# Remote-operated wheeled humanoid for packing halls

**Who and why**
- For the automation teams of contract packers. Their picking and packing stations are built for people, and night shifts stay unfilled.
- A remote operator works through the robot, and the stations stay as they are.
- Volume: 30 robots a year.

**Work**
- Two arms with hands, 3 kg in each hand.
- Fingertips reach at least 750 mm from the shoulder, and work at heights from 700 to 1,700 mm.
- 45 powered axes in all, the number our operator station commands.
- Moves sideways along a shelf without turning; 0.8 m/s on the level.
- Climbs ramps of 1:12, and holds there without power.
- 10 hours on a charge at a mean of 300 W, on 48 V.

**Size**
- At most 2,000 mm high and 120 kg.
- The base stays within a 700 mm circle on the floor.

**Safety**
- Standing at work, a factor of at least 1.3 against tipping, whatever the operator asks.
- A stop button or a lost radio link cuts drive power, and nothing drops. Stop function to ISO 13849-1, PL d.
- Slows for people who approach from any side.

**Surroundings**
- Dry halls with cardboard dust.
- Plant chargers: 48 V, 15 A, three-pole XLR plug.
- A fitter changes a damaged hand on site in 30 minutes with hand tools.

**Cost**
- Parts and assembly under €60,000 a robot.
- Tooling for the whole product under €20,000.

**Maker**
- A small machine builder with an assembly hall and an electronics bench. Its regular suppliers cover casting, moulding, welding, sheet metal, machining, gears, printing, rubber, springs and painting.

# The design

**What keeps it upright**

Tipping decides more than any motor does. With 3 kg in the palm, 0.66 m from the shoulder, the load alone asks 19.5 N m. The arm's own weight adds about 25 N m by estimate, so two level arms ask about 90 N m.

Sideways travel without turning needs omni wheels or steered ones. Steered wheels take two motors each out of a budget of 45 axes, so I use omni wheels. Four of them on a 255 mm radius would put the tipping line 180 mm from the centre. But four rigid wheels don't all touch a real floor, and a suspension would rock under the arms. Three always touch. Their tipping line lies 127.5 mm out, and 108 kg × 9.81 × 0.1275 m gives 135 N m.

Full lean with level, loaded arms would ask about 177 N m by estimate. Wheels pushed out to the 700 mm circle would stand against only 168, with the load's weight counted in. No three-wheeled base that fits can allow every pose, so a controller has to limit them. At 90 N m it lets waist and arms move only inward, which leaves a factor of 1.5.

It measures that moment in the column's foot, where the whole upper body's load passes through a neck of 50 mm outside and 45 mm bore. The section modulus is 4,220 mm³, so 90 N m gives 21 MPa, or about 310 millionths of strain. Strain gauges read that well, and the aluminium is far from yielding.

**Base and energy**

The 254 mm wheels are bought, as are their 200 W gear motors. At 450 deg/s they give 1.0 m/s. A loaded robot on a 1:12 ramp pulls with 93 N. A 10 N m brake holds 79 N at a wheel's rim, and three of them hold 118 N in the worst direction.

With the moment at its limit, one wheel can carry 610 N. It overhangs two 25 mm bearings whose middles are 26 mm apart, so the outer one takes 610 × 77.5 / 26 = 1.8 kN. These bearings sit in a milled block, which keeps that load out of the gear motor.

Three packs of 48 V and 28 Ah hold 3.9 kWh. They stand round the column on the 8 mm deck, low down, where their weight helps. A single pack would have to give up the middle to the column. Each has 13 × 8 lithium-ion cells of 3.5 Ah, 3.6 V and 50 g. Two layers of 9 × 6 places take 176 × 117 × 130 mm of its 190 × 128 × 200, and 5.2 kg of its 9.3, which leaves the rest for steel case and electronics.

**Reaching a low shelf**

I put the shoulders 1,424 mm up. Upper arm, forearm and hand measure 284, 252 and 302 mm, 838 in all, so the fingertips span heights from 586 to 2,262 mm. At 700 mm they reach only 422 mm ahead of the shoulders, and the base takes 281 of that. A waist that bends cures it: at 20 degrees the fingertips get to 552 mm. With both hands loaded that asks about 83 N m by estimate, too near the 90 N m limit to count on until it is worked out with weighed arms. A lifting column would lower the shoulders but not bring them forward.

The axes come out as three in the base, two each in waist and neck, seven in each arm and twelve in each hand.

**One joint, three sizes**

Eighteen axes lie between base and hands. Sixteen share one layout: a frameless motor, a strain wave gear, a crossed roller bearing, a spring-applied brake and a driver board round a hollow shaft. Complete bought actuators would save design work, but at 480 a year they would weigh heavily on the cost. So I buy the components and have the housings turned or milled from 6061.

- The 82 mm size gives 84 N m rated and 176 peak at shoulders and waist yaw. A shoulder needs about 45.
- A longer motor gives the waist's pitch 140 N m, against the 90 N m limit.
- The 54 mm size gives 24 N m. Elbow and arm twist need about 21 by estimate, the tightest of the arm's drives.
- The 46 mm size gives 7.8 N m. Wrist flexion needs about 5.6.

A third wrist barrel would lengthen the arm, so a ball screw actuator inside the cuff rocks the wrist sideways. Its 500 N on an 18 mm lever gives 7.7 N m at 30 degrees, where the lever is shortest.

The hub of the large unit has eight M5 screws on a 30 mm circle. At 7 kN each and a friction of 0.15 they hold 126 N m, less than the peak. Diamond-coated shims, at 0.4 or better, bring that to 336. On the 54 mm size the same sum gives 59 N m against a 54 N m peak, so that joint goes on the test list.

Waist pitch, neck pitch, shoulder roll, elbow and wrist flexion each turn in a fork. One cheek is bolted to the hub, and the other floats 0.3 mm either way on a ball bearing, so the stack's tolerance can't squeeze the unit.

**Hands**

Three fingers and a thumb, with three small gear motors each, make the twelve axes. Motors in the finger joints would make the fingers too thick, so they sit behind the knuckles, and cords drive the two curling joints. The cords bend round brass pulleys, because plastic edges would wear under them. A slip clutch lets a knocked finger swing aside.

**Making thirty a year**

Moulds for dozens of cover shapes can't fit into €20,000. The covers are therefore printed in PA12 powder, mostly with 2.5 mm walls, and painted. Waist covers and shoulder cowls serve both sides by being turned round. Castings lose for the same reason: blocks are milled from aluminium, round pieces turned, and flat ones cut by laser. The chest is two 6 mm plates dowelled to milled blocks. Only the rubber finger pads need a mould.

**Cables and stopping**

Power and data climb the column, pass through the bores of the twist joints and wrap round the barrels of the hinges. Fused splitters in chest, upper arm, forearm and cuff give each drive from the waist's pitch to the wrists a keyed plug. Two contactors in series feed all drives. The stop button or a lost link opens both, and springs close the brakes while locks hold the fingers. That button works by radio; the robot itself has none in the model yet, and one must go where people beside it can reach it. Three laser scanners look out under the rim, one between each two wheels.

**Assembly and service**

The base is built on its deck: wheel drives below, then column, packs, electronics and skirt above, with side panels, floor plate and wheels last. Then come waist, chest and head, and each arm from the shoulder outward. A hand comes off with four M4 screws, but its cable is plugged in under the cuff, so the cuff's covers must come off too.

**Check against the brief**

The anti-tip feet, a limit on pulling, the robot's own stop button, the assessment of the stop function and the test of the rule for people near the rim hold up the robot's release.

- 3 kg in each hand: met by the arms with the load centred in the palm, and, with the forearm hanging, by fingers hooked under a handle (9.8 N × 52 mm = 0.51 N m of 0.7). Missed for a fingertip pinch: the thumb presses with 0.7 N m / 110 mm = 6.4 N, which holds about 0.6 kg at a friction of 0.5. 3 kg would take over four times that torque, so I ask the buyer whether palm and handle will do for heavier packs.
- Reach: met, 838 mm. With full load and level arms it must stand upright, at the moment limit.
- Heights: met, 586 to 2,262 mm. Leaning out over a 700 mm shelf with both hands loaded is to be checked with weighed arms.
- Axes: met, 45.
- Sideways travel and speed: met, 1.0 m/s, but only with the hands below the shoulders and held close, so that the pose asks less than 30 N m.
- Ramp: met. The brakes hold 118 N against 93, or 103 at the full 120 kg, and the motors' rated 23 N m gives more.
- Running time: met, with a fifth of the charge kept for ageing and reserve (84 Ah × 46.8 V × 0.8 / 300 W = 10.5 hours). Packs of 21 Ah would give only 9.8 hours, even when new and drained fully.
- Height and base: met, at about 1,780 mm and a 614 mm circle.
- Mass: to be checked. The 108 kg leave 12 kg for the anti-tip feet, and the robot must be weighed with them.
- Tipping: met when standing still, 1.5, unless the hands pull at something fixed; missed then, and in a stop on the steepest ramp. The wheels' brakes hold 118 N or more, so a pull at a height of 1.2 m can reach 142 N m against 135, and the controller still lets the arms move inward. It must limit that pull too, by a rule to be worked out. Halting moving arms at once can rock the robot, by estimate with at most 0.7 of the energy that tips it; that is to be tested. In a controlled stop on the steepest ramp it falls to about 1.2 by estimate. If the brakes close at speed there, by estimate the robot can tip, and the model has no anti-tip foot. One must go between each two wheels, inside the 700 mm circle; its reach and floor clearance are to be worked out. It will stand in a scanner's view, so what the three still see round it must be checked.
- Stop function and PL d: laid out with two channels; to be assessed and tested. The joint units don't drop: by size, their brakes hold 208, 48 and 12 N m at the output, against 90, 21 and 5.6. What the wrist actuator's brake and the fingers' locks hold isn't shown; it must be had from their makers and checked against 3 kg.
- People from any side: to be tested. Close to the rim the wheels shade the scanners. So from switch-on, and whenever someone has come near, the controller keeps the robot slow until the operator has looked all round and released it.
- Dust: to be tested. The gears of the joint units are sealed, but the hands' cords lie open. A bare fan would blow cardboard dust into the base, so a steel mesh lies under its slots, where it can be vacuumed from below. It may cost cooling, which is to be tested too.
- Charger: the three-pole XLR socket fits. A 15 A fuse would have no margin over the charger's 15 A and could blow in a long charge, so the fuse is 20 A, and its lead has cores of 1.5 mm². Charging at full current, up to the packs' 54.6 V, is to be tested.
- Change of a hand in 30 minutes: to be tested.
- Cost and tooling: not costed. Printed covers, turned and milled metal, and covers shared between sides serve them.

One more limit is mine: with the wrist fully bent in both directions, the thumb's housing can meet the cuff. The controller keeps out of that corner.

design.py (build123d, millimetres) builds the pieces and their assembly, and ends with product, the parts list, where each made piece names the folder of its shop programs. Part 1 of 5:

FILE: design.py
"""Wheeled humanoid mobile manipulator, 45 axes. It faces -y, and its left is +x."""

import math
from collections import defaultdict
from contextlib import contextmanager
from functools import cache, partial
from typing import NamedTuple

from build123d import *


# ---------------------------------------------------------------- skeleton
WHEEL_R, WHEEL_OUT = 127, 255  # radius; centre plane from the robot's axis
THIRDS = (0, 120, 240)
WAIST_YAW_Z, WAIST_Z, SHOULDER_Z, NECK_Z = 1008, 1128, 1424, 1516
SHOULDER_X = 198
ARM_OFFSET = 18  # the arm's axis lies outboard of the roll axis
UPPER_ARM, FOREARM = 284, 252
FOREARM_TWIST = 100  # below the elbow
KNUCKLE, PROXIMAL, DISTAL = 27, 52, 58

WAIST_TURN, WAIST_LEAN, NECK_NOD, NECK_TURN = -4, -3, 0, 25
POSE = {
    "right": {"pitch": 3, "roll": 13.5, "twist": -6, "elbow": -6, "forearm": 5, "deviation": 17, "flexion": -8},
    "left": {"pitch": -3, "roll": 12, "twist": 14, "elbow": 7, "forearm": 10, "deviation": 3, "flexion": 12},
}
WHEEL_TURN = (0, 3, 25)

# The robot stands against 135 N m about the line between two wheels, 143 with its load, so lean, reach and speed are limited together.
# The safety controller adds the moment in the column's foot and the base's own share on the floor's slope. At LOAD_MOMENT waist and arms
# move only inward. Up to TRAVEL_MOMENT they have their full speed, with hands, elbows and head under HAND_SPEED; it falls evenly to SLOW
# of that at LOAD_MOMENT, and is SLOW while the wheels run. So halting them gives the robot at most 0.7 of the energy that tips it.
# The wheels are freed only while the hands are below the shoulders and the pose, without the slope, asks less than TRAVEL_MOMENT
LOAD_MOMENT, TRAVEL_MOMENT, HAND_SPEED, SLOW = 90, 30, 1, 1 / 4  # N m, N m, m/s
# A controlled stop adds 28 N m at most. The wheels' brakes hold 118 N at least, against 93 N with the load on the steepest floor; closing at speed, they add 81 N m at most
STOP_RAMP, WHEEL_BRAKE, FLOOR_SLOPE = 0.4, 10, 1 / 12  # m/s2, N m

# Travel from that straight stance. Shoulder roll and elbow end where their shells meet, and the thumb on the palm.
TRAVEL = {
    "waist yaw": (-180, 180), "waist pitch": (-10, 60), "neck pitch": (-45, 45), "neck yaw": (-180, 180),
    "pitch": (-45, 180), "roll": (-10, 135), "twist": (-180, 180), "elbow": (-10, 130), "forearm": (-90, 90),
    "deviation": (-30, 30), "flexion": (-60, 60), "spread": (-17, 17), "curl": (0, 90), "thumb curl": (0, 80),
}

# ---------------------------------------------------------------- screws and fits
PITCH = {2: 0.4, 2.5: 0.45, 3: 0.5, 4: 0.7, 5: 0.8, 6: 1, 8: 1.25}
CLEARANCE = {2: 2.2, 2.2: 2.6, 2.5: 2.7, 2.9: 3.4, 3: 3.2, 3.5: 3.9, 4: 4.3, 5: 5.3, 6: 6.4, 8: 8.4}
MEDIUM_CLEARANCE = {2.5: 2.9, 3: 3.4, 4: 4.5, 5: 5.5}  # ISO 273, where a printed piece's screws lie far apart
COUNTERBORE = {2: 4.2, 2.2: 4.8, 2.5: 5, 2.9: 6.2, 3: 6.2, 4: 8, 5: 9.5, 6: 11}
PILOT = {2.2: 1.7, 2.9: 2.3, 3.5: 2.8}  # for thread-forming screws in PA12
CAP_HEAD = {2: 3.8, 2.5: 4.5, 3: 5.5, 4: 7, 5: 8.5, 6: 10, 8: 13}
BUTTON_HEAD = {2.5: (4.7, 1.4), 3: (5.7, 1.65), 4: (7.6, 2.2), 5: (9.5, 2.75), 6: (10.5, 3.3)}
PAN_HEAD = {2.2: (4.2, 1.8), 2.9: (5.5, 2.4), 3.5: (6.7, 2.9)}
SUNK_HEAD = 2.24  # ISO 10642: head over thread diameter
PRESS, SLIP, LEAD_IN = 0.02, 0.04, 0.5
SHIM = 0.1  # diamond-coated foil in the bolted faces that carry a joint's torque
TIGHT = 0.01  # the seats of bearings: m5 and N7
NIP = 0.04  # a retainer clamps its bearing by so much
BALL_BEARINGS = {6801: (12, 21, 5), 6802: (15, 24, 5), 6804: (20, 32, 7), 6805: (25, 37, 7)}
CABLE_BUSHES = {8: (6, 8, 4, 12), 10: (8, 10, 5.5, 15), 12: (10, 12, 7, 18), 14: (12, 14, 9, 20), 16: (14, 16, 12, 22)}  # by hole: bore, outside, length, flange
WALL = 2.5  # printed covers
PIN_PLAY, BOND = 0.3, 0.2  # in printed holes: running, and bonded
FAR = 400  # a cut that runs right through

X, Y, Z = Vector(1, 0, 0), Vector(0, 1, 0), Vector(0, 0, 1)
HERE = Location()


# ---------------------------------------------------------------- drawing aids
def sin(degrees):
    return math.sin(math.radians(degrees))


def cos(degrees):
    return math.cos(math.radians(degrees))


def facing(origin, way):
    """A spot: a place whose z points along way. A screw's head lies on its +z side."""
    return Plane(origin, z_dir=way).location


def grid(xs, ys, zs, way):
    return [facing((x, y, z), way) for x in xs for y in ys for z in zs]


def both(size):
    return (-size, size)


def ring(pcd, count, z=0, way=Z, start=None):
    """Spots on a bolt circle round z."""
    turns = [(180 / count if start is None else start) + k * 360 / count for k in range(count)]
    return [facing((pcd / 2 * cos(a), pcd / 2 * sin(a), z), way) for a in turns]


def radial(r, z, turns=(0, 90, 180, 270)):
    return [facing((r * cos(a), r * sin(a), z), (cos(a), sin(a), 0)) for a in turns]


def moved(place, spots):
    return [place * spot for spot in spots]


def lifted(spots, by):
    return [spot * Pos(0, 0, by) for spot in spots]


def post(d, z0, z1, spot=HERE):
    return spot * Solid.make_cylinder(d / 2, abs(z1 - z0), Plane.XY.offset(min(z0, z1)))


def posts(spots, d, z0, z1):
    return [post(d, z0, z1, spot) for spot in spots]


def cone(d0, d1, z0, z1, spot=HERE):
    return spot * Solid.make_cone(d0 / 2, d1 / 2, z1 - z0, Plane.XY.offset(z0))


def block(xs, ys, zs):
    return Solid.make_box(*(abs(b - a) for a, b in (xs, ys, zs)), Plane((min(xs), min(ys), min(zs))))


def outline(corners, plane=Plane.XY):
    """A flat face through corners (u, v) or (u, v, radius)."""
    face = Face(Wire.make_polygon([(u, v, 0) for u, v, *_ in corners]))
    for u, v, *radius in corners:
        if radius and radius[0]:
            face = face.fillet_2d(radius[0], [min(face.vertices(), key=lambda p: math.hypot(p.X - u, p.Y - v))])
    return face.moved(plane.location)


def oblong(us, vs, radius=0, plane=Plane.XY):
    return outline([(us[0], vs[0], radius), (us[1], vs[0], radius), (us[1], vs[1], radius), (us[0], vs[1], radius)], plane)


def prism(corners, axis, span):
    """An outline drawn along "x" (corners are y, z), "y" (x, z) or "z" (x, y)."""
    plane, way = {"x": (Plane.YZ, X), "y": (Plane.XZ, Y), "z": (Plane.XY, Z)}[axis]
    return Solid.extrude(outline(corners, plane).translate(way * span[0]), way * (span[1] - span[0]))


def slab(us, vs, radius, axis, span):
    return prism([(us[0], vs[0], radius), (us[1], vs[0], radius), (us[1], vs[1], radius), (us[0], vs[1], radius)], axis, span)


def section(corners):
    """Half section of a turned piece through corners (diameter, z) or (diameter, z, chamfer)."""
    spots, points = [Vector(d / 2, 0, z) for d, z, *_ in corners], []
    for k, (_, _, *chamfered) in enumerate(corners):
        sides = (spots[k - 1], spots[(k + 1) % len(spots)])
        points += [spots[k] + (side - spots[k]).normalized() * chamfered[0] for side in sides] if chamfered else [spots[k]]
    return Face(Wire.make_polygon(points))


def spun(*runs):
    """A solid round z. Each run is a list of (radius, z): two give a line, more a smooth curve; gaps close straight."""
    runs = [[Vector(r, 0, z) for r, z in run] for run in runs]
    edges = []
    for run, following in zip(runs, runs[1:] + runs[:1]):
        if len(run) > 1:
            edges.append(Edge.make_line(*run) if len(run) == 2 else Edge.make_spline(run))
        if (run[-1] - following[0]).length > 1e-6:
            edges.append(Edge.make_line(run[-1], following[0]))
    return Solid.revolve(Face(Wire(edges)), 360, Axis.Z)


def rounded(rows):
    """A smooth solid through level circles (z, radius), or (z, radius, y of the centre)."""
    return Solid.make_loft([Wire.make_circle(r, Plane((0, sum(y), z), x_dir=(cos(130), sin(130), 0))) for z, r, *y in rows])


def crowned(r, foot, top, fullness=1):
    """A dome; fullness 1 is half an ellipse, and more is flatter at the rim."""
    return rounded([(foot + (top - foot) * sin(a) ** fullness, r * cos(a)) for a in (0, 15, 30, 45, 58, 70, 80, 87)])


def between(rows, at):
    """The sizes at a level, on smooth curves through rows (level, size, size, ...) that never overshoot them."""
    k = max([0] + [i for i in range(len(rows) - 1) if rows[i][0] <= at])
    h = rows[k + 1][0] - rows[k][0]
    t = (at - rows[k][0]) / h

    def slope(i, column):
        rates = [(b[column] - a[column]) / (b[0] - a[0]) for a, b in zip(rows, rows[1:])][max(i - 1, 0):i + 1]
        return 2 * rates[0] * rates[-1] / (rates[0] + rates[-1]) if rates[0] * rates[-1] > 0 else 0

    return [(1 + 2 * t) * (1 - t) ** 2 * rows[k][c] + t * (1 - t) ** 2 * h * slope(k, c) + t * t * (3 - 2 * t) * rows[k + 1][c] + t * t * (t - 1) * h * slope(k + 1, c) for c in range(1, len(rows[0]))]


def inside(rows, at, wall):
    """The same sizes, a wall's thickness further in."""
    return [size - wall * math.hypot(1, b - a) for size, a, b in zip(between(rows, at), between(rows, at - 0.5), between(rows, at + 0.5))]


def steps(first, last, count):
    return [first + (last - first) * k / (count - 1) for k in range(count)]


def oval(z, half_width, y0, y1, fullness=2.0):
    """A closed level section; fullness 2 is an ellipse, 3 is squarer."""
    turns = [97 + 15 * k for k in range(24)]
    reach = [(abs(cos(a)) ** fullness + abs(sin(a)) ** fullness) ** (-1 / fullness) for a in turns]
    points = [Vector(half_width * r * cos(a), (y0 + y1) / 2 + (y1 - y0) / 2 * r * sin(a), z) for a, r in zip(turns, reach)]
    return Wire([Edge.make_spline(points, periodic=True, parameters=list(range(25)))])


def cut(*tools):
    add(list(tools), mode=Mode.SUBTRACT)


def keep(tool):
    add(tool, mode=Mode.INTERSECT)


def drill(spots, d, depth):
    cut(*posts(spots, d, -depth, 0))


def tap(spots, size, depth, through=False):
    """Tapped holes under the spots; a blind one is drilled two pitches deeper."""
    cut(*posts(spots, size, -depth, 0.5))
    if not through:
        cut(*posts(spots, round(size - PITCH[size], 1), -depth - 2 * PITCH[size], 0))


def clear(spots, size, grip, sunk=0, series=CLEARANCE):
    """Clearance holes over the spots, through grip; above it a counterbore of depth sunk takes the head."""
    cut(*posts(spots, series[size], -0.5, grip + 0.5))
    if sunk:
        cut(*posts(spots, COUNTERBORE[size], grip, grip + sunk))


def countersink(spots, size, grip):
    cut(*posts(spots, CLEARANCE[size], 0, grip))
    depth = (SUNK_HEAD * size - CLEARANCE[size]) / 2
    cut(*[cone(CLEARANCE[size], SUNK_HEAD * size, grip - depth, grip, spot) for spot in spots])


def pilot(spots, size, depth):
    cut(*posts(spots, PILOT[size], -depth, 0))


def ream(spots, d, depth):
    """Blind dowel holes under the spots, H7; the dowel stops on the floor."""
    cut(*posts(spots, d, -depth, 0.5))


def break_edges(half, z, into):
    """Lead-ins along y on both sides of a face at z; into is the way along z to the metal."""
    cut(*[prism([(side * (half - LEAD_IN), z), (side * half, z), (side * half, z + into * LEAD_IN)], "y", both(FAR)) for side in (-1, 1)])


def seat(spot, d, depth, lead_in=LEAD_IN):
    """A bore under the spot, with its lead-in."""
    cut(post(d, -depth, 0, spot))
    cut(cone(d, d + 2 * lead_in, -lead_in, 0, spot))


def other_hand(make):
    """The mirror image of a piece, about its own x = 0."""
    source = make()
    with BuildPart() as piece:
        add(source.mirror(Plane.YZ))
    return piece.part


# ---------------------------------------------------------------- standard parts
def hexagon_socket(across, z0, z1):
    return prism([(across / 2 / cos(30) * cos(a), across / 2 / cos(30) * sin(a)) for a in range(0, 360, 60)], "z", (z0, z1))


def make_screw(standard, size, length):
    shank = [(0, -length), (size, -length)]
    with BuildPart() as screw:
        if standard == "ISO4762":
            revolve(section([*shank, (size, 0), (CAP_HEAD[size], 0), (CAP_HEAD[size], size), (0, size)]), Axis.Z)
            cut(hexagon_socket(0.8 * size, 0.45 * size, size))
        elif standard == "ISO10642":
            revolve(section([*shank, (size, -(SUNK_HEAD - 1) * size / 2), (SUNK_HEAD * size, 0), (0, 0)]), Axis.Z)
            cut(hexagon_socket(0.62 * size, -0.4 * size, 0))
        else:
            d, h = (BUTTON_HEAD if standard == "ISO7380" else PAN_HEAD)[size]
            revolve(section([*shank, (size, 0), (d, 0), (d, h, 0.7 * h) if standard == "ISO7380" else (d, h), (0, h)]), Axis.Z)
            cut(hexagon_socket(0.62 * size, 0.3 * h, h))
    return screw.part


def make_ring(bore, outside, width, edge=0):
    """A plain ring that stands on z = 0: a race, bush, spacer or washer."""
    edge = (edge,) if edge else ()
    with BuildPart() as piece:
        revolve(section([(bore, 0), (outside, 0, *edge), (outside, width, *edge), (bore, width)]), Axis.Z)
    return piece.part


def make_flanged_bush(bore, outside, length, flange):
    """A moulded bush that guards a cable; its flange lies on z = 0."""
    with BuildPart() as bush:
        revolve(section([(bore, 1 - length), (outside - SLIP, 1 - length, 0.4), (outside - SLIP, 0), (flange, 0), (flange, 1), (bore, 1, 0.3)]), Axis.Z)
    return bush.part


def make_grommet(hole, plate):
    """The plate's top is z = 0."""
    bore, flange = hole - 4, hole + 5
    with BuildPart() as grommet:
        revolve(section([(bore, 2, 0.5), (flange, 2), (flange, 0), (hole, 0), (hole, -plate), (flange - 2, -plate), (flange - 2, -plate - 2), (bore, -plate - 2, 0.5)]), Axis.Z)
    return grommet.part


def make_pin(d, length):
    with BuildPart() as pin:
        revolve(section([(0, 0), (d, 0, 0.1 * d), (d, length, 0.1 * d), (0, length)]), Axis.Z)
    return pin.part


def bearing_seats(bearing):
    """Shaft, bore and width."""
    bore, outside, width = BALL_BEARINGS[bearing]
    return bore + TIGHT, outside - TIGHT, width


def race_split(bearing):
    """The diameter at which a ball bearing's inner ring ends."""
    bore, outside, _ = BALL_BEARINGS[bearing]
    return round(bore + 0.32 * (outside - bore), 1)


def make_race(bearing, inner):
    """The balls, which hold the rings together, are drawn as a rib of the inner ring in the outer one's track"""
    (bore, outside, width), split = BALL_BEARINGS[bearing], race_split(bearing)
    balls = [(split, 0), (split, 0.3 * width), (split + 1.2, 0.3 * width), (split + 1.2, 0.7 * width), (split, 0.7 * width), (split, width)]
    with BuildPart() as race:
        revolve(section(balls + ([(bore, width), (bore, 0)] if inner else [(outside, width), (outside, 0)])), Axis.Z)
    return race.part


# ---------------------------------------------------------------- joint units
class Unit(NamedTuple):
    """One size of joint unit. The link on its hub begins at z = 0, its body lies toward +z, and its foot toward +y."""

    size: int
    barrel: float
    length: float
    ratio: int
    rated: float
    peak: float
    motor_torque: float
    cross_roller: tuple  # bore, outside, width
    roller_z: float
    hub_d: float
    hub_screws: tuple  # thread, count, circle, length, grip of the next link
    tube: tuple  # outside, bore
    pitch_d: float
    boss: tuple  # the flexspline's: diameter, length
    cup_room: float
    spline: tuple  # z of the circular spline's faces
    tie: tuple  # thread, count, circle, front length, rear length
    web: float
    stator: tuple  # outside, bore, stack, end winding
    rotor_bore: float
    bearing: int
    brake: tuple  # diameter, torque
    board: tuple  # diameter, hole, screw circle
    notch: tuple  # width, radius of its inner end
    foot: tuple  # height, width, thread, holes across, holes along
    side_screw: int
    dowel: tuple  # diameter, length, depth in the housing, turn
    grams: dict
    longer: float = 0  # than the usual unit of its size, whose gear and rear end it shares

    @property
    def name(self):
        return f"{self.size} long" if self.longer else f"{self.size}"

    @property
    def retainer(self):
        """Its thickness: the tie screws' heads stay 0.5 clear of the next link."""
        return self.roller_z - self.tie[0] - 0.5

    @property
    def notch_z(self):
        return (self.housing_end + self.cap_z) / 2

    @property
    def span(self):
        """Between the cheeks of a fork."""
        return self.length + 0.5

    @property
    def stack_z(self):
        return self.spline[1] + self.web + 0.5 + self.stator[3]

    @property
    def shield_z(self):
        return self.stack_z + self.stator[2] + self.stator[3] + 0.5

    @property
    def housing_end(self):
        return self.shield_z + SPIGOT

    @property
    def shield_end(self):
        return self.shield_z + BALL_BEARINGS[self.bearing][2]

    @property
    def cap_z(self):
        return self.shield_end + BRAKE_FLANGE

    @property
    def rear_d(self):
        """Shield, brake and cap pass freely through a carrier."""
        return self.barrel - 0.2

    @property
    def brake_pilot(self):
        return BALL_BEARINGS[self.bearing][1] + 3

    @property
    def cup_pilot(self):
        return self.tube[0] + 2

    @property
    def side_z(self):
        """The radial holes in the web."""
        return self.spline[1] + (self.web + SPLINE_PILOT) / 2

    @property
    def ring_z(self):
        return self.length - 10.5

    @property
    def board_z(self):
        return self.length - CAP_FLOOR - PAD

    @property
    def rear_seat(self):
        return self.housing_end + self.tie[4] - max(round(1.6 * self.tie[0]), 4)


SPIGOT, SPLINE_PILOT, BRAKE_FLANGE, CAP_FLOOR, PAD, MAGNET, PCB = 1.5, 1, 2, 3, 0.5, 1.5, 1.6
BRAKE_PILOT, CUP_PILOT, SEAL, TUBE_BUSH = 1, 3, 3, 2.5  # lengths
FOOT_BLEND = 6.5
WAVE_ROOM, WAVE_FREE, WAVE_PRESS = 0.8, 1.7, 0.3  # the rear rotor bearing's wave washer: fitted and free height, and how far it is drawn into the shield
CAP_RELIEF = 0.5  # between a twist unit's cap and the shoulder of its carrier: the dowels alone locate it
HUB_SLEEVE = 8  # its length
DRIVE_FLAT = {25: 0.8, 17: 0.6, 14: 0.4}  # depth of the two flats at each end of a rotor shaft, which drive wave generator and brake
U25 = Unit(25, 82, 115.5, 160, 84, 176, 0.75, (40, 65, 10), 6, 50, (5, 8, 30, 30, 6), (14, 12), 63.5, (46, 11), 66, (44, 53), (3, 12, 76, 55, 30), 8,
           (70, 50, 10, 5), 40, 6804, (56, 1.3), (64, 15, 56), (7, 28.5), (47, 56, 6, 22, (61, 77)), 4, (5, 18, 7, 30),
           {"roller": (93, 67), "gear": (130, 75, 110), "motor": (175, 55), "brake": (210, 25), "shims": (0.7, 1.4)})
U17 = Unit(17, 54, 93.5, 120, 24, 54, 0.34, (25, 41, 8), 5, 31, (4, 4, 18.5, 25, 5), (10, 8), 43.2, (29, 9), 45, (32, 38.5), (2.5, 6, 49.5, 40, 25), 6,
           (45, 31, 14, 3.5), 22, 6802, (37, 0.4), (40, 11, 33), (4.5, 18.7), (31, 36, 4, 13, (45.5, 61.5)), 3, (4, 10, 5, 45),
           {"roller": (28, 22), "gear": (40, 25, 38), "motor": (85, 35), "brake": (75, 10), "shims": (0.3, 0.5)})
U14 = Unit(14, 46, 80, 100, 7.8, 22, 0.12, (20, 36, 8), 4.5, 26, (3, 4, 14.5, 20, 4), (8, 6), 35.6, (24, 6), 37.4, (28.5, 34.5), (2, 6, 42, 35, 25), 6,
           (38, 26, 8, 3), 17, 6801, (33, 0.12), (36, 11, 29), (4, 16.5), (27, 30, 3, 10.5, (41, 52)), 3, (3, 10, 4, 45),
           {"roller": (23, 17), "gear": (30, 16, 24), "motor": (40, 16), "brake": (42, 6), "shims": (0.2, 0.4)})
UNITS = (U25, U17, U14)
U25_LONG = U25._replace(longer=8, length=123.5, rated=140, peak=229, motor_torque=1.25, stator=(70, 50, 18, 5), grams={"motor": (275, 95)})  # waist pitch
GEAR_RATINGS = {25: "high-torque, 140 N m mean, 229 N m peak", 17: "24 N m, 54 N m peak", 14: "7.8 N m, 28 N m peak"}


def hub_spots(u, z=0):
    return ring(u.hub_screws[2], u.hub_screws[1], z, -Z)


def tie_spots(u, z):
    return ring(u.tie[2], u.tie[1], z, -Z, start=15)


def rear_spots(u, z):
    return ring(u.tie[2], 4, z)


def board_spots(u, z):
    return ring(u.board[2], 2, z, -Z, start=0)


def driver_sockets(u):
    """The keyed sockets on a driver board, in the board's x and y; the unit's notch lies at -y."""
    supply, motor, brake = {25: ((12, -22.5), (-12, -22.5), 25), 17: ((10, -9.3), (-2.2, -12.5), 15.8), 14: ((4.6, -12.6), (-4.6, -12.6), 14)}[u.size]
    return {"supply": supply, "motor": motor, "brake": (0, brake)}


def foot_spots(u):
    return grid(both(u.foot[3]), [u.foot[0]], u.foot[4], Y)


def dowel_spots(u):
    """Two dowels clock a twist unit in its carrier and bear its torque."""
    return radial(u.barrel / 2, u.side_z, (u.dowel[3], u.dowel[3] + 180))


def roller_split(u):
    return sum(u.cross_roller[:2]) / 2


def lead_notch(u, z0, z1):
    """The way of the motor's leads, and of the supply's."""
    width, inner = u.notch
    return prism([(-width / 2, inner, 0.45 * width), (width / 2, inner, 0.45 * width), (width / 2, u.barrel), (-width / 2, u.barrel)], "z", (z0, z1))


def lead_d(u):
    return {25: 3, 17: 2, 14: 1.5}[u.size]


def rear_way(u):
    """The hole in the rear cap by which a twist unit is fed: x, y and diameter."""
    return 12 if u.size == 25 else 4.6, u.board[0] / 2 + lead_d(u), 11 if u.size == 25 else 7.5


def take_hub(u, place, thickness):
    """The pilot and the holes by which a link is bolted to a hub; place is the unit's own frame in that link."""
    size, _, pcd, _, grip = u.hub_screws
    seat(place, u.cross_roller[0] + SLIP, SPIGOT, 0.3)
    drill([place], u.tube[1] + 1, thickness)
    clear(moved(place, hub_spots(u)), size, grip)
    cut(post(pcd + COUNTERBORE[size], -thickness, -grip, place))


def keyhole(d, width, reach, blend, corner=1):
    """A disc with an arm toward +y, blended so that an end mill reaches all round."""
    with BuildSketch() as flat:
        Circle(d / 2)
        Rectangle(width, reach, align=(Align.CENTER, Align.MIN))
        fillet(flat.vertices().filter_by_position(Axis.Y, 1, reach - 1), blend)
        fillet(flat.vertices().filter_by_position(Axis.Y, reach - 0.1, reach + 0.1), corner)
    return flat.sketch.face()


def make_gear_housing(u):
    """The bearing's pocket is faced to the width of its ring, less the nip."""
    outside, width = u.cross_roller[1] - TIGHT, u.cross_roller[2]
    z0, z1, z2 = u.roller_z, u.roller_z + width - NIP, u.spline[0]
    lip = roller_split(u) + 3
    with BuildPart() as housing:
        revolve(section([(outside, z0, LEAD_IN), (u.barrel, z0, 0.3), (u.barrel, z2, 0.3), (u.cup_room, z2, 0.3), (u.cup_room, z1 + 2), (lip, z1 + 2), (lip, z1), (outside, z1)]), Axis.Z)
        drill(tie_spots(u, 0), CLEARANCE[u.tie[0]], z2)
    return housing.part


def make_tie_ring(u, bore, thickness):
    """The output bearing's retainer, or the shim behind the circular spline."""
    with BuildPart() as piece:
        Cylinder(u.barrel / 2, thickness, align=(Align.CENTER, Align.CENTER, Align.MIN))
        Hole(bore / 2)
        drill(tie_spots(u, 0), CLEARANCE[u.tie[0]], thickness)
    return piece.part


def make_retainer(u):
    return make_tie_ring(u, roller_split(u) + 3, u.retainer)


def make_hub_shim(u):
    with BuildPart() as shim:
        Cylinder(u.cross_roller[0] / 2 - 0.1, SHIM, align=(Align.CENTER, Align.CENTER, Align.MIN))
        Hole(u.cup_pilot / 2 + 0.1)
        drill(hub_spots(u), CLEARANCE[u.hub_screws[0]], SHIM)
    return shim.part


def make_hub(u):
    """Its spigot centres the flexspline, and its screws pass from the link into it."""
    pilot_d, shaft, bore = u.cross_roller[0], u.cross_roller[0] + PRESS, u.tube[0] + SLIP
    z0, z1 = SHIM - SPIGOT, u.roller_z + u.cross_roller[2] - SHIM
    with BuildPart() as hub:
        revolve(section([(bore, z0), (pilot_d, z0, 0.3), (pilot_d, 0.5), (u.hub_d, 0.5, 0.3), (u.hub_d, u.roller_z), (shaft, u.roller_z), (shaft, z1, 0.3),
                         (u.cup_pilot, z1), (u.cup_pilot, z1 + CUP_PILOT, 0.3), (bore, z1 + CUP_PILOT, 0.3)]), Axis.Z)
        drill(hub_spots(u, z0), CLEARANCE[u.hub_screws[0]], z1 - z0)
    return hub.part


def make_cable_tube(u):
    with BuildPart() as tube:
        Cylinder(u.tube[0] / 2, u.length - CAP_FLOOR + TUBE_BUSH - 0.2, align=(Align.CENTER, Align.CENTER, Align.MIN))
        Hole(u.tube[1] / 2)
    return tube.part


def make_motor_housing(u, footed):
    """With a foot it is the barrel of a hinge; without, it goes into a carrier. The front bearing is bonded in its H7 seat, and locates the rotor."""
    outside = BALL_BEARINGS[u.bearing][1] + PRESS
    z0, z1, bore = u.spline[1], u.housing_end, u.stator[0] + SLIP
    lip, floor = race_split(u.bearing) + 2.5, z0 + u.web
    plan = keyhole(u.barrel, u.foot[1], u.foot[0], FOOT_BLEND) if footed else Face(Wire.make_circle(u.barrel / 2))
    with BuildPart() as housing:
        extrude(plan.translate(Z * z0), z1 - z0 - u.longer, dir=Z)
        if u.longer:
            add(post(u.barrel, z1 - u.longer, z1))
        revolve(section([(0, z0), (u.cup_room + 0.6, z0), (u.cup_room, z0 + 0.3), (u.cup_room, z0 + SPLINE_PILOT), (lip, z0 + SPLINE_PILOT), (lip, z0 + 2), (outside, z0 + 2), (outside, floor - 0.3), (outside + 0.6, floor),
                         (bore - 2, floor), (bore - 2, u.stack_z), (bore, u.stack_z), (bore, z1 - 0.3), (bore + 0.6, z1), (0, z1)]), Axis.Z, mode=Mode.SUBTRACT)
        tap(tie_spots(u, z0), u.tie[0], 2.6 * u.tie[0])
        tap(rear_spots(u, z1), u.tie[0], 2.6 * u.tie[0])
        tap(radial(u.barrel / 2, u.side_z, (0, 180) if footed else (0, 90, 180, 270)), u.side_screw, 2.2 * u.side_screw)
        if footed:
            tap(foot_spots(u), u.foot[2], 1.9 * u.foot[2])
        else:
            ream(dowel_spots(u), u.dowel[0], u.dowel[2])
    return housing.part


def shaft_ends(u):
    """Nose and tail of the rotor shaft: each its diameter, and where its flats begin and end."""
    d = BALL_BEARINGS[u.bearing][0]
    return (d, u.spline[0] + SEAL + 0.5, u.spline[1] + 1.5), (d - 1, u.shield_end + 1.5, u.ring_z + MAGNET)


def flats(u, end, play=0):
    """What two flats take off that end of the shaft; with play, what they leave standing in a hub's bore."""
    d, z0, z1 = end
    return [block((side * ((d + play) / 2 - DRIVE_FLAT[u.size]), side * (d / 2 + 0.5)), both(d / 3), (z0 + 5 * play, z1 - 5 * play)) for side in (-1, 1)]


def make_rotor_shaft(u):
    d, _, width = BALL_BEARINGS[u.bearing]
    nose, end = shaft_ends(u)
    bore, seat_d, shoulder, tail = u.tube[0] + (0.5 if u is U14 else 1), d + TIGHT, d + 2.5, end[0] - SLIP
    z0, z1, z2, z3 = nose[1], u.spline[1] + 2 + width, u.shield_z - 1, end[2]
    rotor, collar = u.rotor_bore - SLIP, u.rotor_bore + 2
    with BuildPart() as shaft:
        revolve(section([(bore, z0), (seat_d, z0, 0.4), (seat_d, z1), (shoulder, z1), (shoulder, z1 + 0.8), (collar, z1 + 0.8), (collar, u.stack_z), (rotor, u.stack_z), (rotor, z2 - 1, 0.4),
                         (shoulder, z2 - 1), (shoulder, z2), (seat_d, z2), (seat_d, u.shield_end, 0.3), (tail, u.shield_end), (tail, z3, 0.3), (bore, z3)]), Axis.Z)
        cut(*flats(u, nose), *flats(u, end))
    return shaft.part


def make_bearing_shield(u):
    """The rear bearing slides in its H7 seat, against a wave washer."""
    outside = BALL_BEARINGS[u.bearing][1] + PRESS
    z0, z1, z2, lip = u.shield_z, u.housing_end, u.shield_end, race_split(u.bearing) + 2.5
    z3, floor = z2 + BRAKE_PILOT - 0.1, z2 - 1 + WAVE_ROOM
    with BuildPart() as shield:
        revolve(section([(outside, z0, 0.3), (u.stator[0], z0, 0.3), (u.stator[0], z1), (u.rear_d, z1), (u.rear_d, z2), (u.brake_pilot, z2), (u.brake_pilot, z3, 0.3), (lip, z3), (lip, floor), (outside, floor)]), Axis.Z)
        drill(rear_spots(u, z2), CLEARANCE[u.tie[0]], z2 - z1)
        cut(lead_notch(u, z0, z2))
    return shield.part


def wave_washer_sizes(u):
    """Bore, outside and strip: it bears on the bearing's outer ring only."""
    return math.floor(race_split(u.bearing) + 2.5), BALL_BEARINGS[u.bearing][1] - 0.4, {25: 0.3, 17: 0.25, 14: 0.2}[u.size]


def make_wave_washer(u):
    bore, outside, strip = wave_washer_sizes(u)
    rise = (WAVE_ROOM + WAVE_PRESS - strip) / 2
    rims = [Edge.make_spline([Vector(d / 2 * cos(a), d / 2 * sin(a), rise * (1 - cos(3 * a))) for a in range(0, 360, 15)], periodic=True, parameters=list(range(25))) for d in (bore, outside)]
    with BuildPart() as washer:
        add(Solid.extrude(Face.make_surface_from_curves(*rims), Z * strip))
    return washer.part


def make_hub_sleeve(u):
    """It stands on the cable tube's mouth and is narrower, so that a cable touches only its rounded ends."""
    bore, outside = u.tube[1] - 1, u.tube[1] + 1 - SLIP
    with BuildPart() as sleeve:
        Cylinder(outside / 2, HUB_SLEEVE, align=(Align.CENTER, Align.CENTER, Align.MAX))
        Hole(bore / 2, FAR)
        chamfer(sleeve.edges().filter_by(GeomType.CIRCLE).sort_by(SortBy.RADIUS)[:2], 0.4)
    return sleeve.part


def make_rear_cap(u):
    """Its mouth fits the brake's pilot, a bush in its floor steadies the tube, and its journal carries the bearing of a fork's idle cheek."""
    d, _, width = BALL_BEARINGS[u.bearing]
    z0, floor, end, room, bore = u.cap_z, u.length - CAP_FLOOR, u.span + width, u.board[0] + 1, u.tube[1] + 2
    step, bush = min(u.rear_seat - 1, u.board_z - PCB), u.tube[0] + 2
    with BuildPart() as cap:
        revolve(section([(u.rear_d, z0), (u.rear_d, u.length, LEAD_IN), (d + 2.5, u.length), (d + 2.5, u.span), (d + TIGHT, u.span), (d + TIGHT, end, 0.4), (bore, end),
                         (bore, floor + TUBE_BUSH), (bush, floor + TUBE_BUSH), (bush, floor, 0.3), (room, floor), (room, step), (u.stator[0], step), (u.stator[0], z0, 0.3)]), Axis.Z)
        clear(rear_spots(u, z0), u.tie[0], u.rear_seat - z0)
        drill(rear_spots(u, u.length), 1.25 * COUNTERBORE[u.tie[0]], u.length - u.rear_seat)  # open to the rim
        tap(board_spots(u, floor), 2, CAP_FLOOR, through=True)
        x, y, way = rear_way(u)
        drill([Pos(x, y, u.length)], way, way + 1.5)
    return cap.part


def make_circular_spline(u):
    z0, z1 = u.spline
    with BuildPart() as spline:
        add([post(u.barrel, z0, z1 - SHIM), post(u.cup_room - PRESS, z0 - 0.8, z1 + 0.8)])
        Hole(u.pitch_d / 2 + 0.05, FAR)  # the fine teeth are drawn as smooth faces
        drill(tie_spots(u, 0), CLEARANCE[u.tie[0]], z1)
    return spline.part


def make_flexspline(u):
    z0, d, bore = u.roller_z + u.cross_roller[2], u.pitch_d - 0.2, u.cup_pilot + TIGHT
    z1, z2 = z0 + 3, z0 + u.boss[1]
    with BuildPart() as cup:
        revolve(section([(bore, z0), (u.boss[0], z0), (u.boss[0], z1), (d, z1), (d, u.spline[1]), (d - 1.4, u.spline[1]), (d - 1.4, z1 + 0.7), (u.boss[0], z1 + 0.7), (u.boss[0], z2), (bore, z2)]), Axis.Z)
        drill(hub_spots(u, z0), u.hub_screws[0], u.boss[1])
    return cup.part


def make_wave_generator(u):
    z0, z1, d, bore = u.spline[0] + 0.3, u.spline[1] - 0.3, u.pitch_d - 1.8, BALL_BEARINGS[u.bearing][0] + SLIP
    with BuildPart() as plug:
        revolve(section([(bore, z0), (d, z0), (d, z1), (bore + 2.5, z1), (bore + 2.5, u.spline[1] + 2), (bore, u.spline[1] + 2)]), Axis.Z)
        add(flats(u, shaft_ends(u)[0], SLIP))
    return plug.part


def make_stator(u):
    outside, bore, stack, winding = u.stator
    z0, z1 = u.stack_z, u.stack_z + stack
    with BuildPart() as stator:
        add([post(outside, z0, z1), post(outside - 3.2, z0 - winding, z1 + winding)])
        Hole(bore / 2, FAR)
    return stator.part


def make_shaft_seal(u):
    """It sits in the wave generator and runs on the tube, with its lip toward the grease."""
    bore, outside = u.tube[0], BALL_BEARINGS[u.bearing][0] + SLIP + PRESS
    with BuildPart() as seal:
        revolve(section([(bore, 0.3), (bore + 1.8, 2), (outside - 1.6, 2), (outside - 1.6, 0), (outside, 0), (outside, SEAL), (bore, SEAL)]), Axis.Z)
    return seal.part


def make_brake_body(u):
    """Coil, springs and armature; its flange is piloted and clamped between shield and cap."""
    z0, z1, d = u.shield_end, u.ring_z - 0.5, u.brake[0]
    bore, socket, spigot, top = BALL_BEARINGS[u.bearing][0] + 4, u.brake_pilot + PRESS, u.stator[0] - PRESS, u.cap_z + BRAKE_PILOT
    with BuildPart() as brake:
        revolve(section([(bore, z0 + BRAKE_PILOT), (socket, z0 + BRAKE_PILOT), (socket, z0), (u.rear_d, z0), (u.rear_d, u.cap_z), (spigot, u.cap_z), (spigot, top), (d, top), (d, z1),
                         (bore, z1), (bore, z0 + 4.2), (d - 4, z0 + 4.2), (d - 4, z0 + 2), (bore, z0 + 2)]), Axis.Z)
        drill(rear_spots(u, u.cap_z), CLEARANCE[u.tie[0]], BRAKE_FLANGE)
        cut(lead_notch(u, z0, top))
    return brake.part


def make_brake_disc(u):
    # The lining floats on the splines of its hub; the two are drawn as one
    z0, bore = u.shield_end, BALL_BEARINGS[u.bearing][0] - 1
    with BuildPart() as disc:
        add([post(bore + 4.8, z0, z0 + 7), post(u.brake[0] - 5, z0 + 2.4, z0 + 3.8)])
        Hole(bore / 2, FAR)
        add(flats(u, (*shaft_ends(u)[1][:2], z0 + 7), SLIP))
    return disc.part


def make_notch_grommet(u):
    """It shuts the mouth of a hinge unit's notch and grips the lead, over which it is slit."""
    with BuildPart() as grommet:
        add(block(both(u.notch[0] / 2), (u.barrel / 2 - 2.5, u.barrel / 2 - 0.2), (u.housing_end, u.cap_z)))
        drill([facing((-lead_d(u) / 3, u.barrel / 2, u.notch_z), Y)], lead_d(u) + 0.2, 3)
    return grommet.part


def make_driver_disc(u, thickness):
    """The round driver board, and the heat pad under it."""
    with BuildPart() as disc:
        Cylinder(u.board[0] / 2, thickness, align=(Align.CENTER, Align.CENTER, Align.MIN))
        Hole(u.board[1] / 2)
        drill(ring(u.board[2], 2, thickness, start=0), CLEARANCE[2], thickness)
    return disc.part


# ---------------------------------------------------------------- forks and carriers
class Fork(NamedTuple):
    """Two cheeks on a bar. The hinge lies along x, the bar toward +z."""

    unit: Unit
    gap: float  # between the arms
    cheek_d: float
    arm: tuple  # width, thickness, reach
    screws: tuple  # thread, length, height, places across
    bar: tuple  # z of its faces
    bar_width: float
    name: str

    @property
    def thickness(self):
        return BALL_BEARINGS[self.unit.bearing][2] + 1

    @property
    def outside(self):
        return self.unit.span / 2 + self.thickness

    @property
    def bar_half(self):
        """The bar lies in a rebate of each arm, on a shim."""
        return self.gap / 2 + REBATE - SHIM

    @property
    def grip(self):
        return self.arm[1] - REBATE - HEAD_SUNK


BIG_FORK = Fork(U25, 116, 82, (52, 8, 60), (5, 16, 53, (-19, -6.5, 6.5, 19)), (46, 60), 48, "Shoulder")
WAIST_FORK = Fork(U25_LONG, 116, 79, (52, 8, 60), (6, 16, 53, (-18, -6, 6, 18)), (46, 60), 48, "Waist")
ELBOW_FORK = Fork(U17, 57, 58, (28, 7, 47), (4, 12, 42.5, (-8, 8)), (38, 48), 32, "Elbow")
NECK_FORK = ELBOW_FORK._replace(unit=U14, cheek_d=50, name="Neck")
WRIST_FORK = Fork(U14, 50, 50, (22, 6, 48), (3, 10, 43, (-6, 6)), (36, 69), 40, "Wrist")
CHEEK_BOSS = {17: (40, 3.5), 14: (34, 4)}  # by unit: the boss on a small cheek, which centres its cap: diameter, height
CHEEK_RIB = 6  # how far the rib stands out that ties a small cheek's arm to its end wall, past the thin cup round the barrel
CAP_HEIGHT = {"Elbow": 12, "Neck": 13, "Wrist": 9}
HEAD_SUNK = 2.5  # the screws in the arms
REBATE, FLOAT = 1.5, 0.3  # its shoulder stops and clocks the bar; the idle cheek slides so far either way on its bearing
YOKE_SCREWS = (47, (-29, -16, 16, 29))  # radius round the hinge, and turns
WAIST_NECK = (44, 46)  # width and reach of the thick part of the waist's cheeks
CARRIER_WALL, RING_D, RING_LENGTH = 3, 72, 14


def arm_spots(f):
    return [facing((side * (f.gap / 2 + REBATE), y, f.screws[2]), X * side) for side in (-1, 1) for y in f.screws[3]]


def lid_spots(f, z=0):
    """Where a cap is screwed to a cheek."""
    if f.unit.size == 25:
        return ring(BIG_FORK.cheek_d - 11, 6, z, start=0)
    return ring(CHEEK_BOSS[f.unit.size][0] - 6.5, 2, z, start=0)


def yoke_screw_spots(z):
    """In a shoulder cheek's frame."""
    return [Pos(polar(YOKE_SCREWS[0], turn, z)) for turn in YOKE_SCREWS[1]]


def ribbed_cup(f, play=0):
    """The outline of a small cheek's cup, with its rib toward the arm."""
    return keyhole(f.cheek_d + 2 * play, f.arm[0] + 2 * play, f.cheek_d / 2 + CHEEK_RIB + play, 5.5, 3)


def make_cheek(f, driven):
    """Its inner face is z = 0, its arm points to +y. The driven one is bolted to the hub; the idle one floats on a bearing."""
    u, (width, arm, reach) = f.unit, f.arm
    floor, top = (u.span - f.gap) / 2, f.outside - f.gap / 2
    plan = keyhole(f.cheek_d, width, reach, 5.5, 3)
    with BuildPart() as cheek:
        extrude(plan, arm, dir=Z)
        if u.size in CHEEK_BOSS:
            boss, height = CHEEK_BOSS[u.size]
            extrude(ribbed_cup(f), top - height, dir=Z)
            add(post(boss, 0, top))
        else:
            extrude(keyhole(f.cheek_d, *WAIST_NECK, 5.5, 3) if f is WAIST_FORK else Face(Wire.make_circle(f.cheek_d / 2)), top, dir=Z)
        if f.cheek_d > u.barrel:
            seat(facing((0, 0, 0), -Z), u.barrel + 1.2, floor)
        elif floor:
            cut(post(u.barrel + 1.2, 0, floor))
        if driven:
            take_hub(u, Pos(0, 0, floor) * Rot(0, 180, 0), f.thickness)
        else:
            _, outside, depth = BALL_BEARINGS[u.bearing]
            seat(facing((0, 0, floor), -Z), outside + PRESS, depth + FLOAT)
            Hole(race_split(u.bearing) / 2 + 1.5, FAR)
        cut(block(both(FAR), (f.bar[0], FAR), (0, REBATE)))
        clear(grid(f.screws[3], [f.screws[2]], [REBATE], Z), f.screws[0], f.grip, HEAD_SUNK)
        tap(lid_spots(f, top), 2.5, f.thickness, through=True)
        if f is BIG_FORK:
            tap(yoke_screw_spots(top), 3, arm, through=True)
    return cheek.part


def make_cheek_cap(f):
    """The round end of a small hinge; z = 0 is the top of the cheek's boss."""
    (boss, step), height = CHEEK_BOSS[f.unit.size], CAP_HEIGHT[f.name]
    with BuildPart() as cap:
        add(crowned(f.cheek_d / 2, -step, height - step))
        cut(post(boss + PIN_PLAY, -step, 0), post(boss - 13, 0, height - step - WALL))
        clear(lid_spots(f), 2.5, 1.5, height)
    return cap.part


def make_arm_shim(f):
    """In a cheek's frame."""
    with BuildPart() as shim:
        extrude(oblong(both(min(f.arm[0], f.bar_width) / 2), (f.bar[0] + LEAD_IN, f.arm[2]), 3, Plane.XY.offset(REBATE)), SHIM, dir=-Z)
        clear(grid(f.screws[3], [f.screws[2]], [REBATE], Z), f.screws[0], 0)
    return shim.part


def tap_for_arms(f, place=HERE):
    """place is the fork's frame in the bar."""
    size, length = f.screws[:2]
    tap(moved(place, lifted(arm_spots(f), -SHIM)), size, length - f.grip + 1.5 * PITCH[size])


def draw_bar(f):
    """The block between a fork's arms."""
    add(block(both(f.bar_half), both(f.bar_width / 2), f.bar))
    break_edges(f.bar_half, f.bar[0], 1)
    tap_for_arms(f)


def carrier_spots(u, z, way=Z):
    return ring(u.barrel - 18, 4, z, way)


def draw_carrier(u, length, floor, ring_d):
    """The sleeve that holds a twist unit, along the unit's z."""
    outside, bore, shoulder = u.barrel + 2 * CARRIER_WALL, u.barrel + SLIP, u.length + CAP_RELIEF
    mouth = [(ring_d, 0.7, LEAD_IN), (ring_d, 0.7 + RING_LENGTH, LEAD_IN), (outside, 0.7 + RING_LENGTH)] if ring_d else [(outside, 0.7, LEAD_IN)]
    revolve(section([(bore, 0.7, LEAD_IN), *mouth, (outside, length, LEAD_IN), (12, length, LEAD_IN), (12, length - floor), (u.barrel - 4, length - floor), (u.barrel - 4, shoulder), (bore, shoulder)]), Axis.Z)
    cut(*posts(radial(u.barrel / 2, u.side_z), CLEARANCE[u.side_screw], -1, CARRIER_WALL + 1))


def ream_for_unit(u, place=HERE):
    """place is the unit's frame in what carries it."""
    cut(*posts(moved(place, dowel_spots(u)), u.dowel[0], -1, 10))


# ---------------------------------------------------------------- base
BAND_SHORT, BAND_LONG, BAND_Z, PANEL = 268, 212, (86, 167), 2  # outer faces of the hexagon
DECK, BELLY = 8, 3
POST_Z = (BAND_Z[0] + BELLY, BAND_Z[1] - DECK)
POST_SCREWS = (37, 17, 18)  # from the corner on a long side and on a short one; above and below the middle
POST_AXIS = (14, 12)
SOCKET_AT, SWITCH_AT = (-49, 122), (48, 126)
SOCKET_FLANGE, SOCKET_HOLES = (26, 31), [(-9.5, -12), (9.5, 12)]  # D-size chassis socket, 24 mm hole
SWITCH_HOLES = [(0, -18), (0, 18)]

# Wheel drive. Distances run outward along the wheel's axis.
BLOCK_SPAN, BLOCK_HALF, BLOCK_BOLTS = (170, 210), (45, 32), (35, 12)
GEARMOTOR_D, GEARMOTOR_LENGTH, GEARMOTOR_PCD, GEARMOTOR_PILOT = 60, 135, 52, 42
AXLE_STUB, AXLE_SEAT, AXLE_END = (14, 146, 172), (25, 174, 207), (20, 223, 274)  # diameter, from, to
BLOCK_LIP = 33  # its bore, and that of the spacer between the bearings
INNER_KEY, OUTER_KEY = (5, 20, 158), (6, 32, 248)  # DIN 6885 A: width, length, middle
CIRCLIP = (23.9, 1.2, 4.4, 3, 2, 4, 4.2)  # DIN 471 for a 25 shaft: groove, thickness, lug, back, plier hole, lug width, gap

# Omni wheel: radius of each roller's axis, its half length, and its grooves.
BIG_ROLLER, SMALL_ROLLER = (91, 40, (-21, 0, 21)), (103, 50, (-34, -7, 7, 34))
ROLLER_NECK, GROOVE = 8, 3.6
WHEEL_PLATE, WHEEL_HUB = (25, 28), (-32, 20)
HUB_CAP_REACH, HUB_CAP_WAIST, HUB_CAP_SCREWS, HUB_CAP_THREAD = 83, 58, (69, 7.5), 5.5
HUB_DOME, HUB_BUTTON = (57, 6), (12, 8, 1.2)  # radius, height; the ring round its middle: radii, depth

PETALS, PETAL, PETAL_FLOOR = 5, (47, 29, 15), 1.5  # a hollow that runs out toward the rim: its centre, half length, half width

# Column, battery and electrics
COLUMN_D, COLUMN_WALL, COLUMN_Z = 100, 5, (217, 886)
GAUGE_NECK, GAUGE_Z, GAUGE_BLEND = (50, 45), (177, 207), 3  # the foot's measuring section: outside and bore; it strains 310 millionths at LOAD_MOMENT
COLUMN_SPIGOT, COLUMN_FLANGE, COLUMN_PCD, COLUMN_PORT = 44, 160, 136, (16, 430)
PACK_X, PACK_Y, PACK_HEIGHT, PACK_FEET, PACK_TOP = 95, (-212, -84), 200, (105, (-160, -120)), (60, -176)
SHELF_D, SHELF, SHELF_Z = 380, 6, BAND_Z[1] + PACK_HEIGHT
SHELF_TOP = SHELF_Z + SHELF
FAN_AT, FAN_SIZE, FAN_HOLES = (0, -125), (60, 25), 25
FAN_FILTER = (56, 2, 0.5)  # under the belly: diameter of the mesh, thickness of its frame and of the mesh
WHEEL_LEAD_AT, PANEL_LEAD_AT, SHELF_HOLES = (0, 110), (0, -232), 134
DECK_HOLE, SHELF_HOLE, DECK_VENTS, AIR_GAP = 16, 20, (48, -229, 26), 8  # the air leaves between skirt and column; a warm skirt grows past the foot of the waist's ring
EAR = 3
SMALL_SOCKET, SOCKET, WIDE_SOCKET, TRUNK_SOCKET, SOCKET_DEPTH = (8, 6), (10.5, 9), (13.5, 9), (16.5, 9), 6  # Pico-EZmate, 2.5 A; Micro-Fit 3.0 with four, six and eight poles, 8.5 A a pole
SHELF_UNITS = {  # place on the shelf, and width, depth, height
    "Computer": (Pos(0, -130, SHELF_TOP), (110, 100, 55)),
    "Computer converter": (Rot(0, 0, 90) * Pos(0, -120, SHELF_TOP), (74, 60, 32)),
    "Stop receiver": (Rot(0, 0, -90) * Pos(0, -120, SHELF_TOP), (70, 56, 30)),
    "Safety controller": (Rot(0, 0, -46) * Pos(0, -152, SHELF_TOP), (64, 56, 44)),
    "Inclinometer": (Rot(0, 0, -130) * Pos(0, -132, SHELF_TOP), (36, 30, 20)),
    "Contactor": (Rot(0, 0, 132) * Pos(0, -140, SHELF_TOP), (40, 40, 48)),
    "Second contactor": (Rot(0, 0, 46) * Pos(0, -152, SHELF_TOP), (40, 40, 48)),
}
SAFETY_SOCKETS = {name: (x, y) for y, names in ((18, ("contactor", "gauge 1", "gauge 2", "gauge 3", "gauge 4")), (0, ("inclinometer", "supply", None, "second contactor", "computer")), (-18, ("receiver", None, "scanner 3", "scanner 2", "scanner 1")))
                  for x, name in zip((-24, -12, 0, 12, 24), names) if name}  # in its top
LOAD_SENSOR, LOAD_SENSOR_TURNS, GAUGE_LEADS_TURN = (14, 3, 20), (15, -75, -165, -255), -120  # width, thickness, height; two opposed pairs; the shelf's hole for their leads
SCANNER_AT, SCANNER_BODY, SCANNER_HEAD, SCANNER_SCREWS = (0, -200), (60, 17), (44, 23), 23  # one between each two wheels: width and height on the belly; diameter and height of the head that hangs through it
POWER_SOCKETS = {name: (x, y) for y, names in ((27, ("pack 1", "rear wheel", "trunk", "pack 3", "pack 2")), (0, ("contactor", "left wheel", "right wheel", "waist", "switch")), (-27, ("converter", "computer", "charger", None, "safety")))
                 for x, name in zip((-36, -18, 0, 18, 36), names) if name}  # on the power board
POWER_BOARD, POWER_BOARD_HOLES, POWER_BOARD_AT, STANDOFF = (110, 80), (50, 35), Rot(0, 0, 180) * Pos(0, -118, SHELF_TOP), 8

# Skirt rows: height; radius at the seam, at the crease beside it, and over the wheel.
SKIRT_ROWS = [(167, 281, 283, 234), (230, 275, 275, 241), (300, 264, 263, 246), (340, 255, 253, 244), (375, 244, 242, 236), (400, 236, 233, 228), (450, 216, 213, 209),
              (500, 194, 191, 188), (550, 177, 175, 173), (600, 165, 163, 162), (680, 152, 152, 152)]
SKIRT_BREAST = [(680, 152), (750, 144), (800, 137), (835, 129), (852, 122)]
SKIRT_NECK = [(866, 109), (1006, 66)]
SKIRT_SEAMS, SKIRT_WALL, SKIRT_FLANGE, SKIRT_RIB, SKIRT_FOOT, CREASE = (167, 375, 680, 890, 1006), 3, 14, 5, 8, 18.6
SKIRT_LIE = {"foot": (19, -4), "middle": (30, -16)}  # turn and lean that lay a half panel flat in the printer
SCALLOP_Z = [353 + 43 * k for k in range(8)]
SEAM_GRIP, SEAM_DEPTH = 7, 4
DIMPLES, DIMPLE = [(0, 786), (-23, 727), (23, 727)], (74, 58, 6)  # turn, height; mouth, floor, depth
DENT = [(16, 614), (126, 400), (24, 420)]  # across, height
DENT_DEPTH = 14
ARCH = [(203, 160), (203, 205), (207, 255), (218, 297), (234, 325), (247, 338), (275, 358)]  # the scoop behind a wheel
ARCH_SWEEP = 420
APRON = [(14, 166), (59, 166), (61, 216, 40), (77, 240), (54, 282, 70), (8, 308)]  # the pointed flat beside the rib of a seam: across, height
APRON_FLOOR = [(265, 166), (256, 312)]  # from the axis, height


def hexagon(short, long):
    half = (long - short * cos(60)) / sin(60)
    return [tuple((Rot(0, 0, a) * Pos(x, -short)).position)[:2] for a in THIRDS for x in both(half)]


DECK_CORNERS = hexagon(BAND_SHORT - PANEL, BAND_LONG - PANEL)
SHORT_HALF = DECK_CORNERS[1][0]
LONG_HALF = math.dist(DECK_CORNERS[1], DECK_CORNERS[2]) / 2
POST_MID = sum(POST_Z) / 2
POST_HALF = POST_Z[1] - POST_MID
POST_PLACES = [Rot(0, 0, a) * Pos(side * LONG_HALF, BAND_LONG - PANEL, POST_MID) * (Rot(0, 0, 180) if side > 0 else Rot(180, 0, 0)) for a in THIRDS for side in (-1, 1)]
POST_AXES = [tuple((place * Pos(*POST_AXIS)).position)[:2] for place in POST_PLACES]
WHEEL_AXES = [Rot(0, 0, a) * Pos(0, 0, WHEEL_R) * Rot(-90, 0, 0) for a in THIRDS]  # z runs outward, y down
BLOCK_SPOTS = grid(both(BLOCK_BOLTS[0]), [-BLOCK_HALF[1]], [sum(BLOCK_SPAN) / 2 + z for z in both(BLOCK_BOLTS[1])], -Y)
PACK_SPOTS = grid(both(PACK_FEET[0]), PACK_FEET[1], [BAND_Z[1]], Z)
PACK_TOP_SPOTS = grid(both(PACK_TOP[0]), [PACK_TOP[1] + 12], [SHELF_Z], Z)
SKIRT_SPOTS = grid(both(122), [201], [BAND_Z[1]], -Z)
DECK_LEAD_SPOTS = [Rot(0, 0, a) * Pos(*at, BAND_Z[1]) for at, turns in ((WHEEL_LEAD_AT, THIRDS), (PANEL_LEAD_AT, (0, 240))) for a in turns]
SHELF_LEAD_SPOTS = ring(SHELF_HOLES, 6, SHELF_TOP)  # packs and wheels
FAN_SPOTS = [facing((FAN_AT[0] + d, FAN_AT[1] + d, POST_Z[0]), -Z) for d in both(FAN_HOLES)]
SCANNERS_AT = [Rot(0, 0, a) * Pos(*SCANNER_AT, POST_Z[0]) for a in THIRDS]
SCANNER_SPOTS = [facing((d, d, 0), -Z) for d in both(SCANNER_SCREWS)]
HUB_CAP_SPOTS = [Rot(0, 0, a) * Pos(HUB_CAP_SCREWS[0], y, WHEEL_PLATE[1]) for a in (0, 90, 180, 270) for y in both(HUB_CAP_SCREWS[1])]


def thrice(spots):
    return [Rot(0, 0, a) * spot for a in THIRDS for spot in spots]


def ear_spots(size):
    return grid(both(size[0] / 2 + 6), [0], [0], Z)


def panel_spots(half, inset):
    return grid(both(half - inset), [POST_MID + z for z in both(POST_SCREWS[2])], [0], Z)


def make_deck():
    top, under = BAND_Z[1], POST_Z[1]
    with BuildPart() as deck:
        extrude(outline([(*p, 3) for p in DECK_CORNERS], Plane.XY.offset(under)), DECK, dir=Z)
        drill(DECK_LEAD_SPOTS, DECK_HOLE, DECK)
        drill(thrice(grid(both(DECK_VENTS[0]), [DECK_VENTS[1]], [top], Z)), DECK_VENTS[2], DECK)
        countersink([Pos(*p, under) for p in POST_AXES], 5, DECK)
        countersink([axis * spot for axis in WHEEL_AXES for spot in BLOCK_SPOTS], 6, DECK)
        tap(ring(COLUMN_PCD, 6, top) + thrice(PACK_SPOTS), 6, DECK, through=True)
        clear(thrice(SKIRT_SPOTS), 3.5, DECK)
    return deck.part


def make_belly_plate():
    with BuildPart() as belly:
        extrude(outline([(*p, 3) for p in DECK_CORNERS], Plane.XY.offset(BAND_Z[0])), BELLY, dir=Z)
        drill([Pos(*p, POST_Z[0]) for p in POST_AXES], CLEARANCE[5], BELLY)
        for x in steps(-22.5, 22.5, 6):  # the fan's guard
            cut(Pos(*FAN_AT) * slab((x - 3, x + 3), both(round(math.sqrt(28 ** 2 - x * x))), 2.9, "z", BAND_Z))
        cut(*posts(thrice(SKIRT_SPOTS), 10, 0, BAND_Z[1]))  # a driver reaches the skirt's screws
        clear(FAN_SPOTS + [place * spot for place in SCANNERS_AT for spot in SCANNER_SPOTS], 4, BELLY)
        drill(SCANNERS_AT, SCANNER_HEAD[0] + 2, BELLY)
    return belly.part


def make_corner_post():
    """Its origin is the corner; x runs along the long side."""
    on_long, on_short, apart = POST_SCREWS
    along, inward = Vector(cos(120), sin(120)), Vector(cos(30), sin(30))
    with BuildPart() as corner:
        extrude(outline([(0, 0, 2), (48, 0, 2), (48, 14, 2), (*tuple(along * 27 + inward * 14)[:2], 2), (*tuple(along * 27)[:2], 2)]), POST_HALF, both=True)
        tap([facing((*POST_AXIS, z), Z * z) for z in both(POST_HALF)], 5, 12)
        tap(grid([on_long], [0], both(apart), -Y) + [facing(along * on_short + Z * z, -inward) for z in both(apart)], 4, 9)
    return corner.part


def make_wheel_panel():
    with BuildPart() as panel:
        extrude(oblong(both(LONG_HALF), BAND_Z, 1), PANEL, dir=Z)
        drill([Pos(0, WHEEL_R, PANEL)], 34, PANEL)
        clear(panel_spots(LONG_HALF, POST_SCREWS[0]), 4, PANEL)
    return panel.part


def make_end_panel(sockets=False):
    with BuildPart() as panel:
        extrude(oblong(both(SHORT_HALF), BAND_Z, 1), PANEL, dir=Z)
        clear(panel_spots(SHORT_HALF, POST_SCREWS[1]), 4, PANEL)
        if sockets:
            drill([Pos(*SOCKET_AT, PANEL)], 24, PANEL)
            drill([Pos(*SWITCH_AT, PANEL)], 22.3, PANEL)
            clear(SOCKET_SPOTS + SWITCH_SPOTS, 3, PANEL)
    return panel.part


SOCKET_SPOTS = [Pos(SOCKET_AT[0] + x, SOCKET_AT[1] + y) for x, y in SOCKET_HOLES]
SWITCH_SPOTS = [Pos(SWITCH_AT[0] + x, SWITCH_AT[1] + y) for x, y in SWITCH_HOLES]


def make_charging_socket():
    with BuildPart() as socket:
        extrude(oblong(both(SOCKET_FLANGE[0] / 2), both(SOCKET_FLANGE[1] / 2), 3), 2.5, dir=Z)
        add(post(23.6, -22, 0))
        cut(post(19, 1, 2.5), *posts(ring(8, 3, 1), 2.4, -9, 0))
        drill([Pos(x, y, 2.5) for x, y in SOCKET_HOLES], CLEARANCE[3], 2.5)
    return socket.part


def make_switch_body():
    with BuildPart() as body:
        extrude(oblong(both(13), both(23), 4), 30, dir=-Z)
        add(post(22, 0, 4))
        drill([Pos(0, 0, 4)], 8.1, 14)
        drill([Pos(x, y) for x, y in SWITCH_HOLES], 3, 8)
    return body.part


def make_switch_knob():
    with BuildPart() as knob:
        revolve(section([(0, -9), (8, -9), (8, 4.2), (24, 4.2), (24, 8), (19, 10), (18, 20, 1.5), (0, 20)]), Axis.Z)
    return knob.part


def make_wheel_block():
    """Both bearings go in from the motor's side, and the motor's pilot keeps them against the lip."""
    z0, z1 = BLOCK_SPAN
    _, first, last = AXLE_SEAT
    with BuildPart() as housing:
        extrude(oblong(both(BLOCK_HALF[0]), both(BLOCK_HALF[1]), 3, Plane.XY.offset(z0)), z1 - z0, dir=Z)
        Hole(BLOCK_LIP / 2, FAR)
        seat(facing((0, 0, z0), -Z), GEARMOTOR_PILOT + SLIP, first - z0 + 0.5)
        seat(facing((0, 0, first + 0.5), -Z), bearing_seats(6805)[1], last - first - 0.5)
        clear(ring(GEARMOTOR_PCD, 4, z0), 5, 32, z1 - z0 - 32)
        tap(BLOCK_SPOTS, 6, 14)
    return housing.part


def make_bearing_spacer():
    _, outside, width = BALL_BEARINGS[6805]
    return make_ring(BLOCK_LIP, outside - 0.1, AXLE_SEAT[2] - AXLE_SEAT[1] - 2 * width)


def key_shape(key, z0, z1):
    """A key's outline on an axle along z, from z0 to z1 off the axis in +x."""
    width, length, middle = key
    return slab(both(width / 2), (middle - length / 2, middle + length / 2), width / 2 - 0.01, "x", (z0, z1))


def key_floor(key, d):
    return d / 2 - 0.6 * key[0]
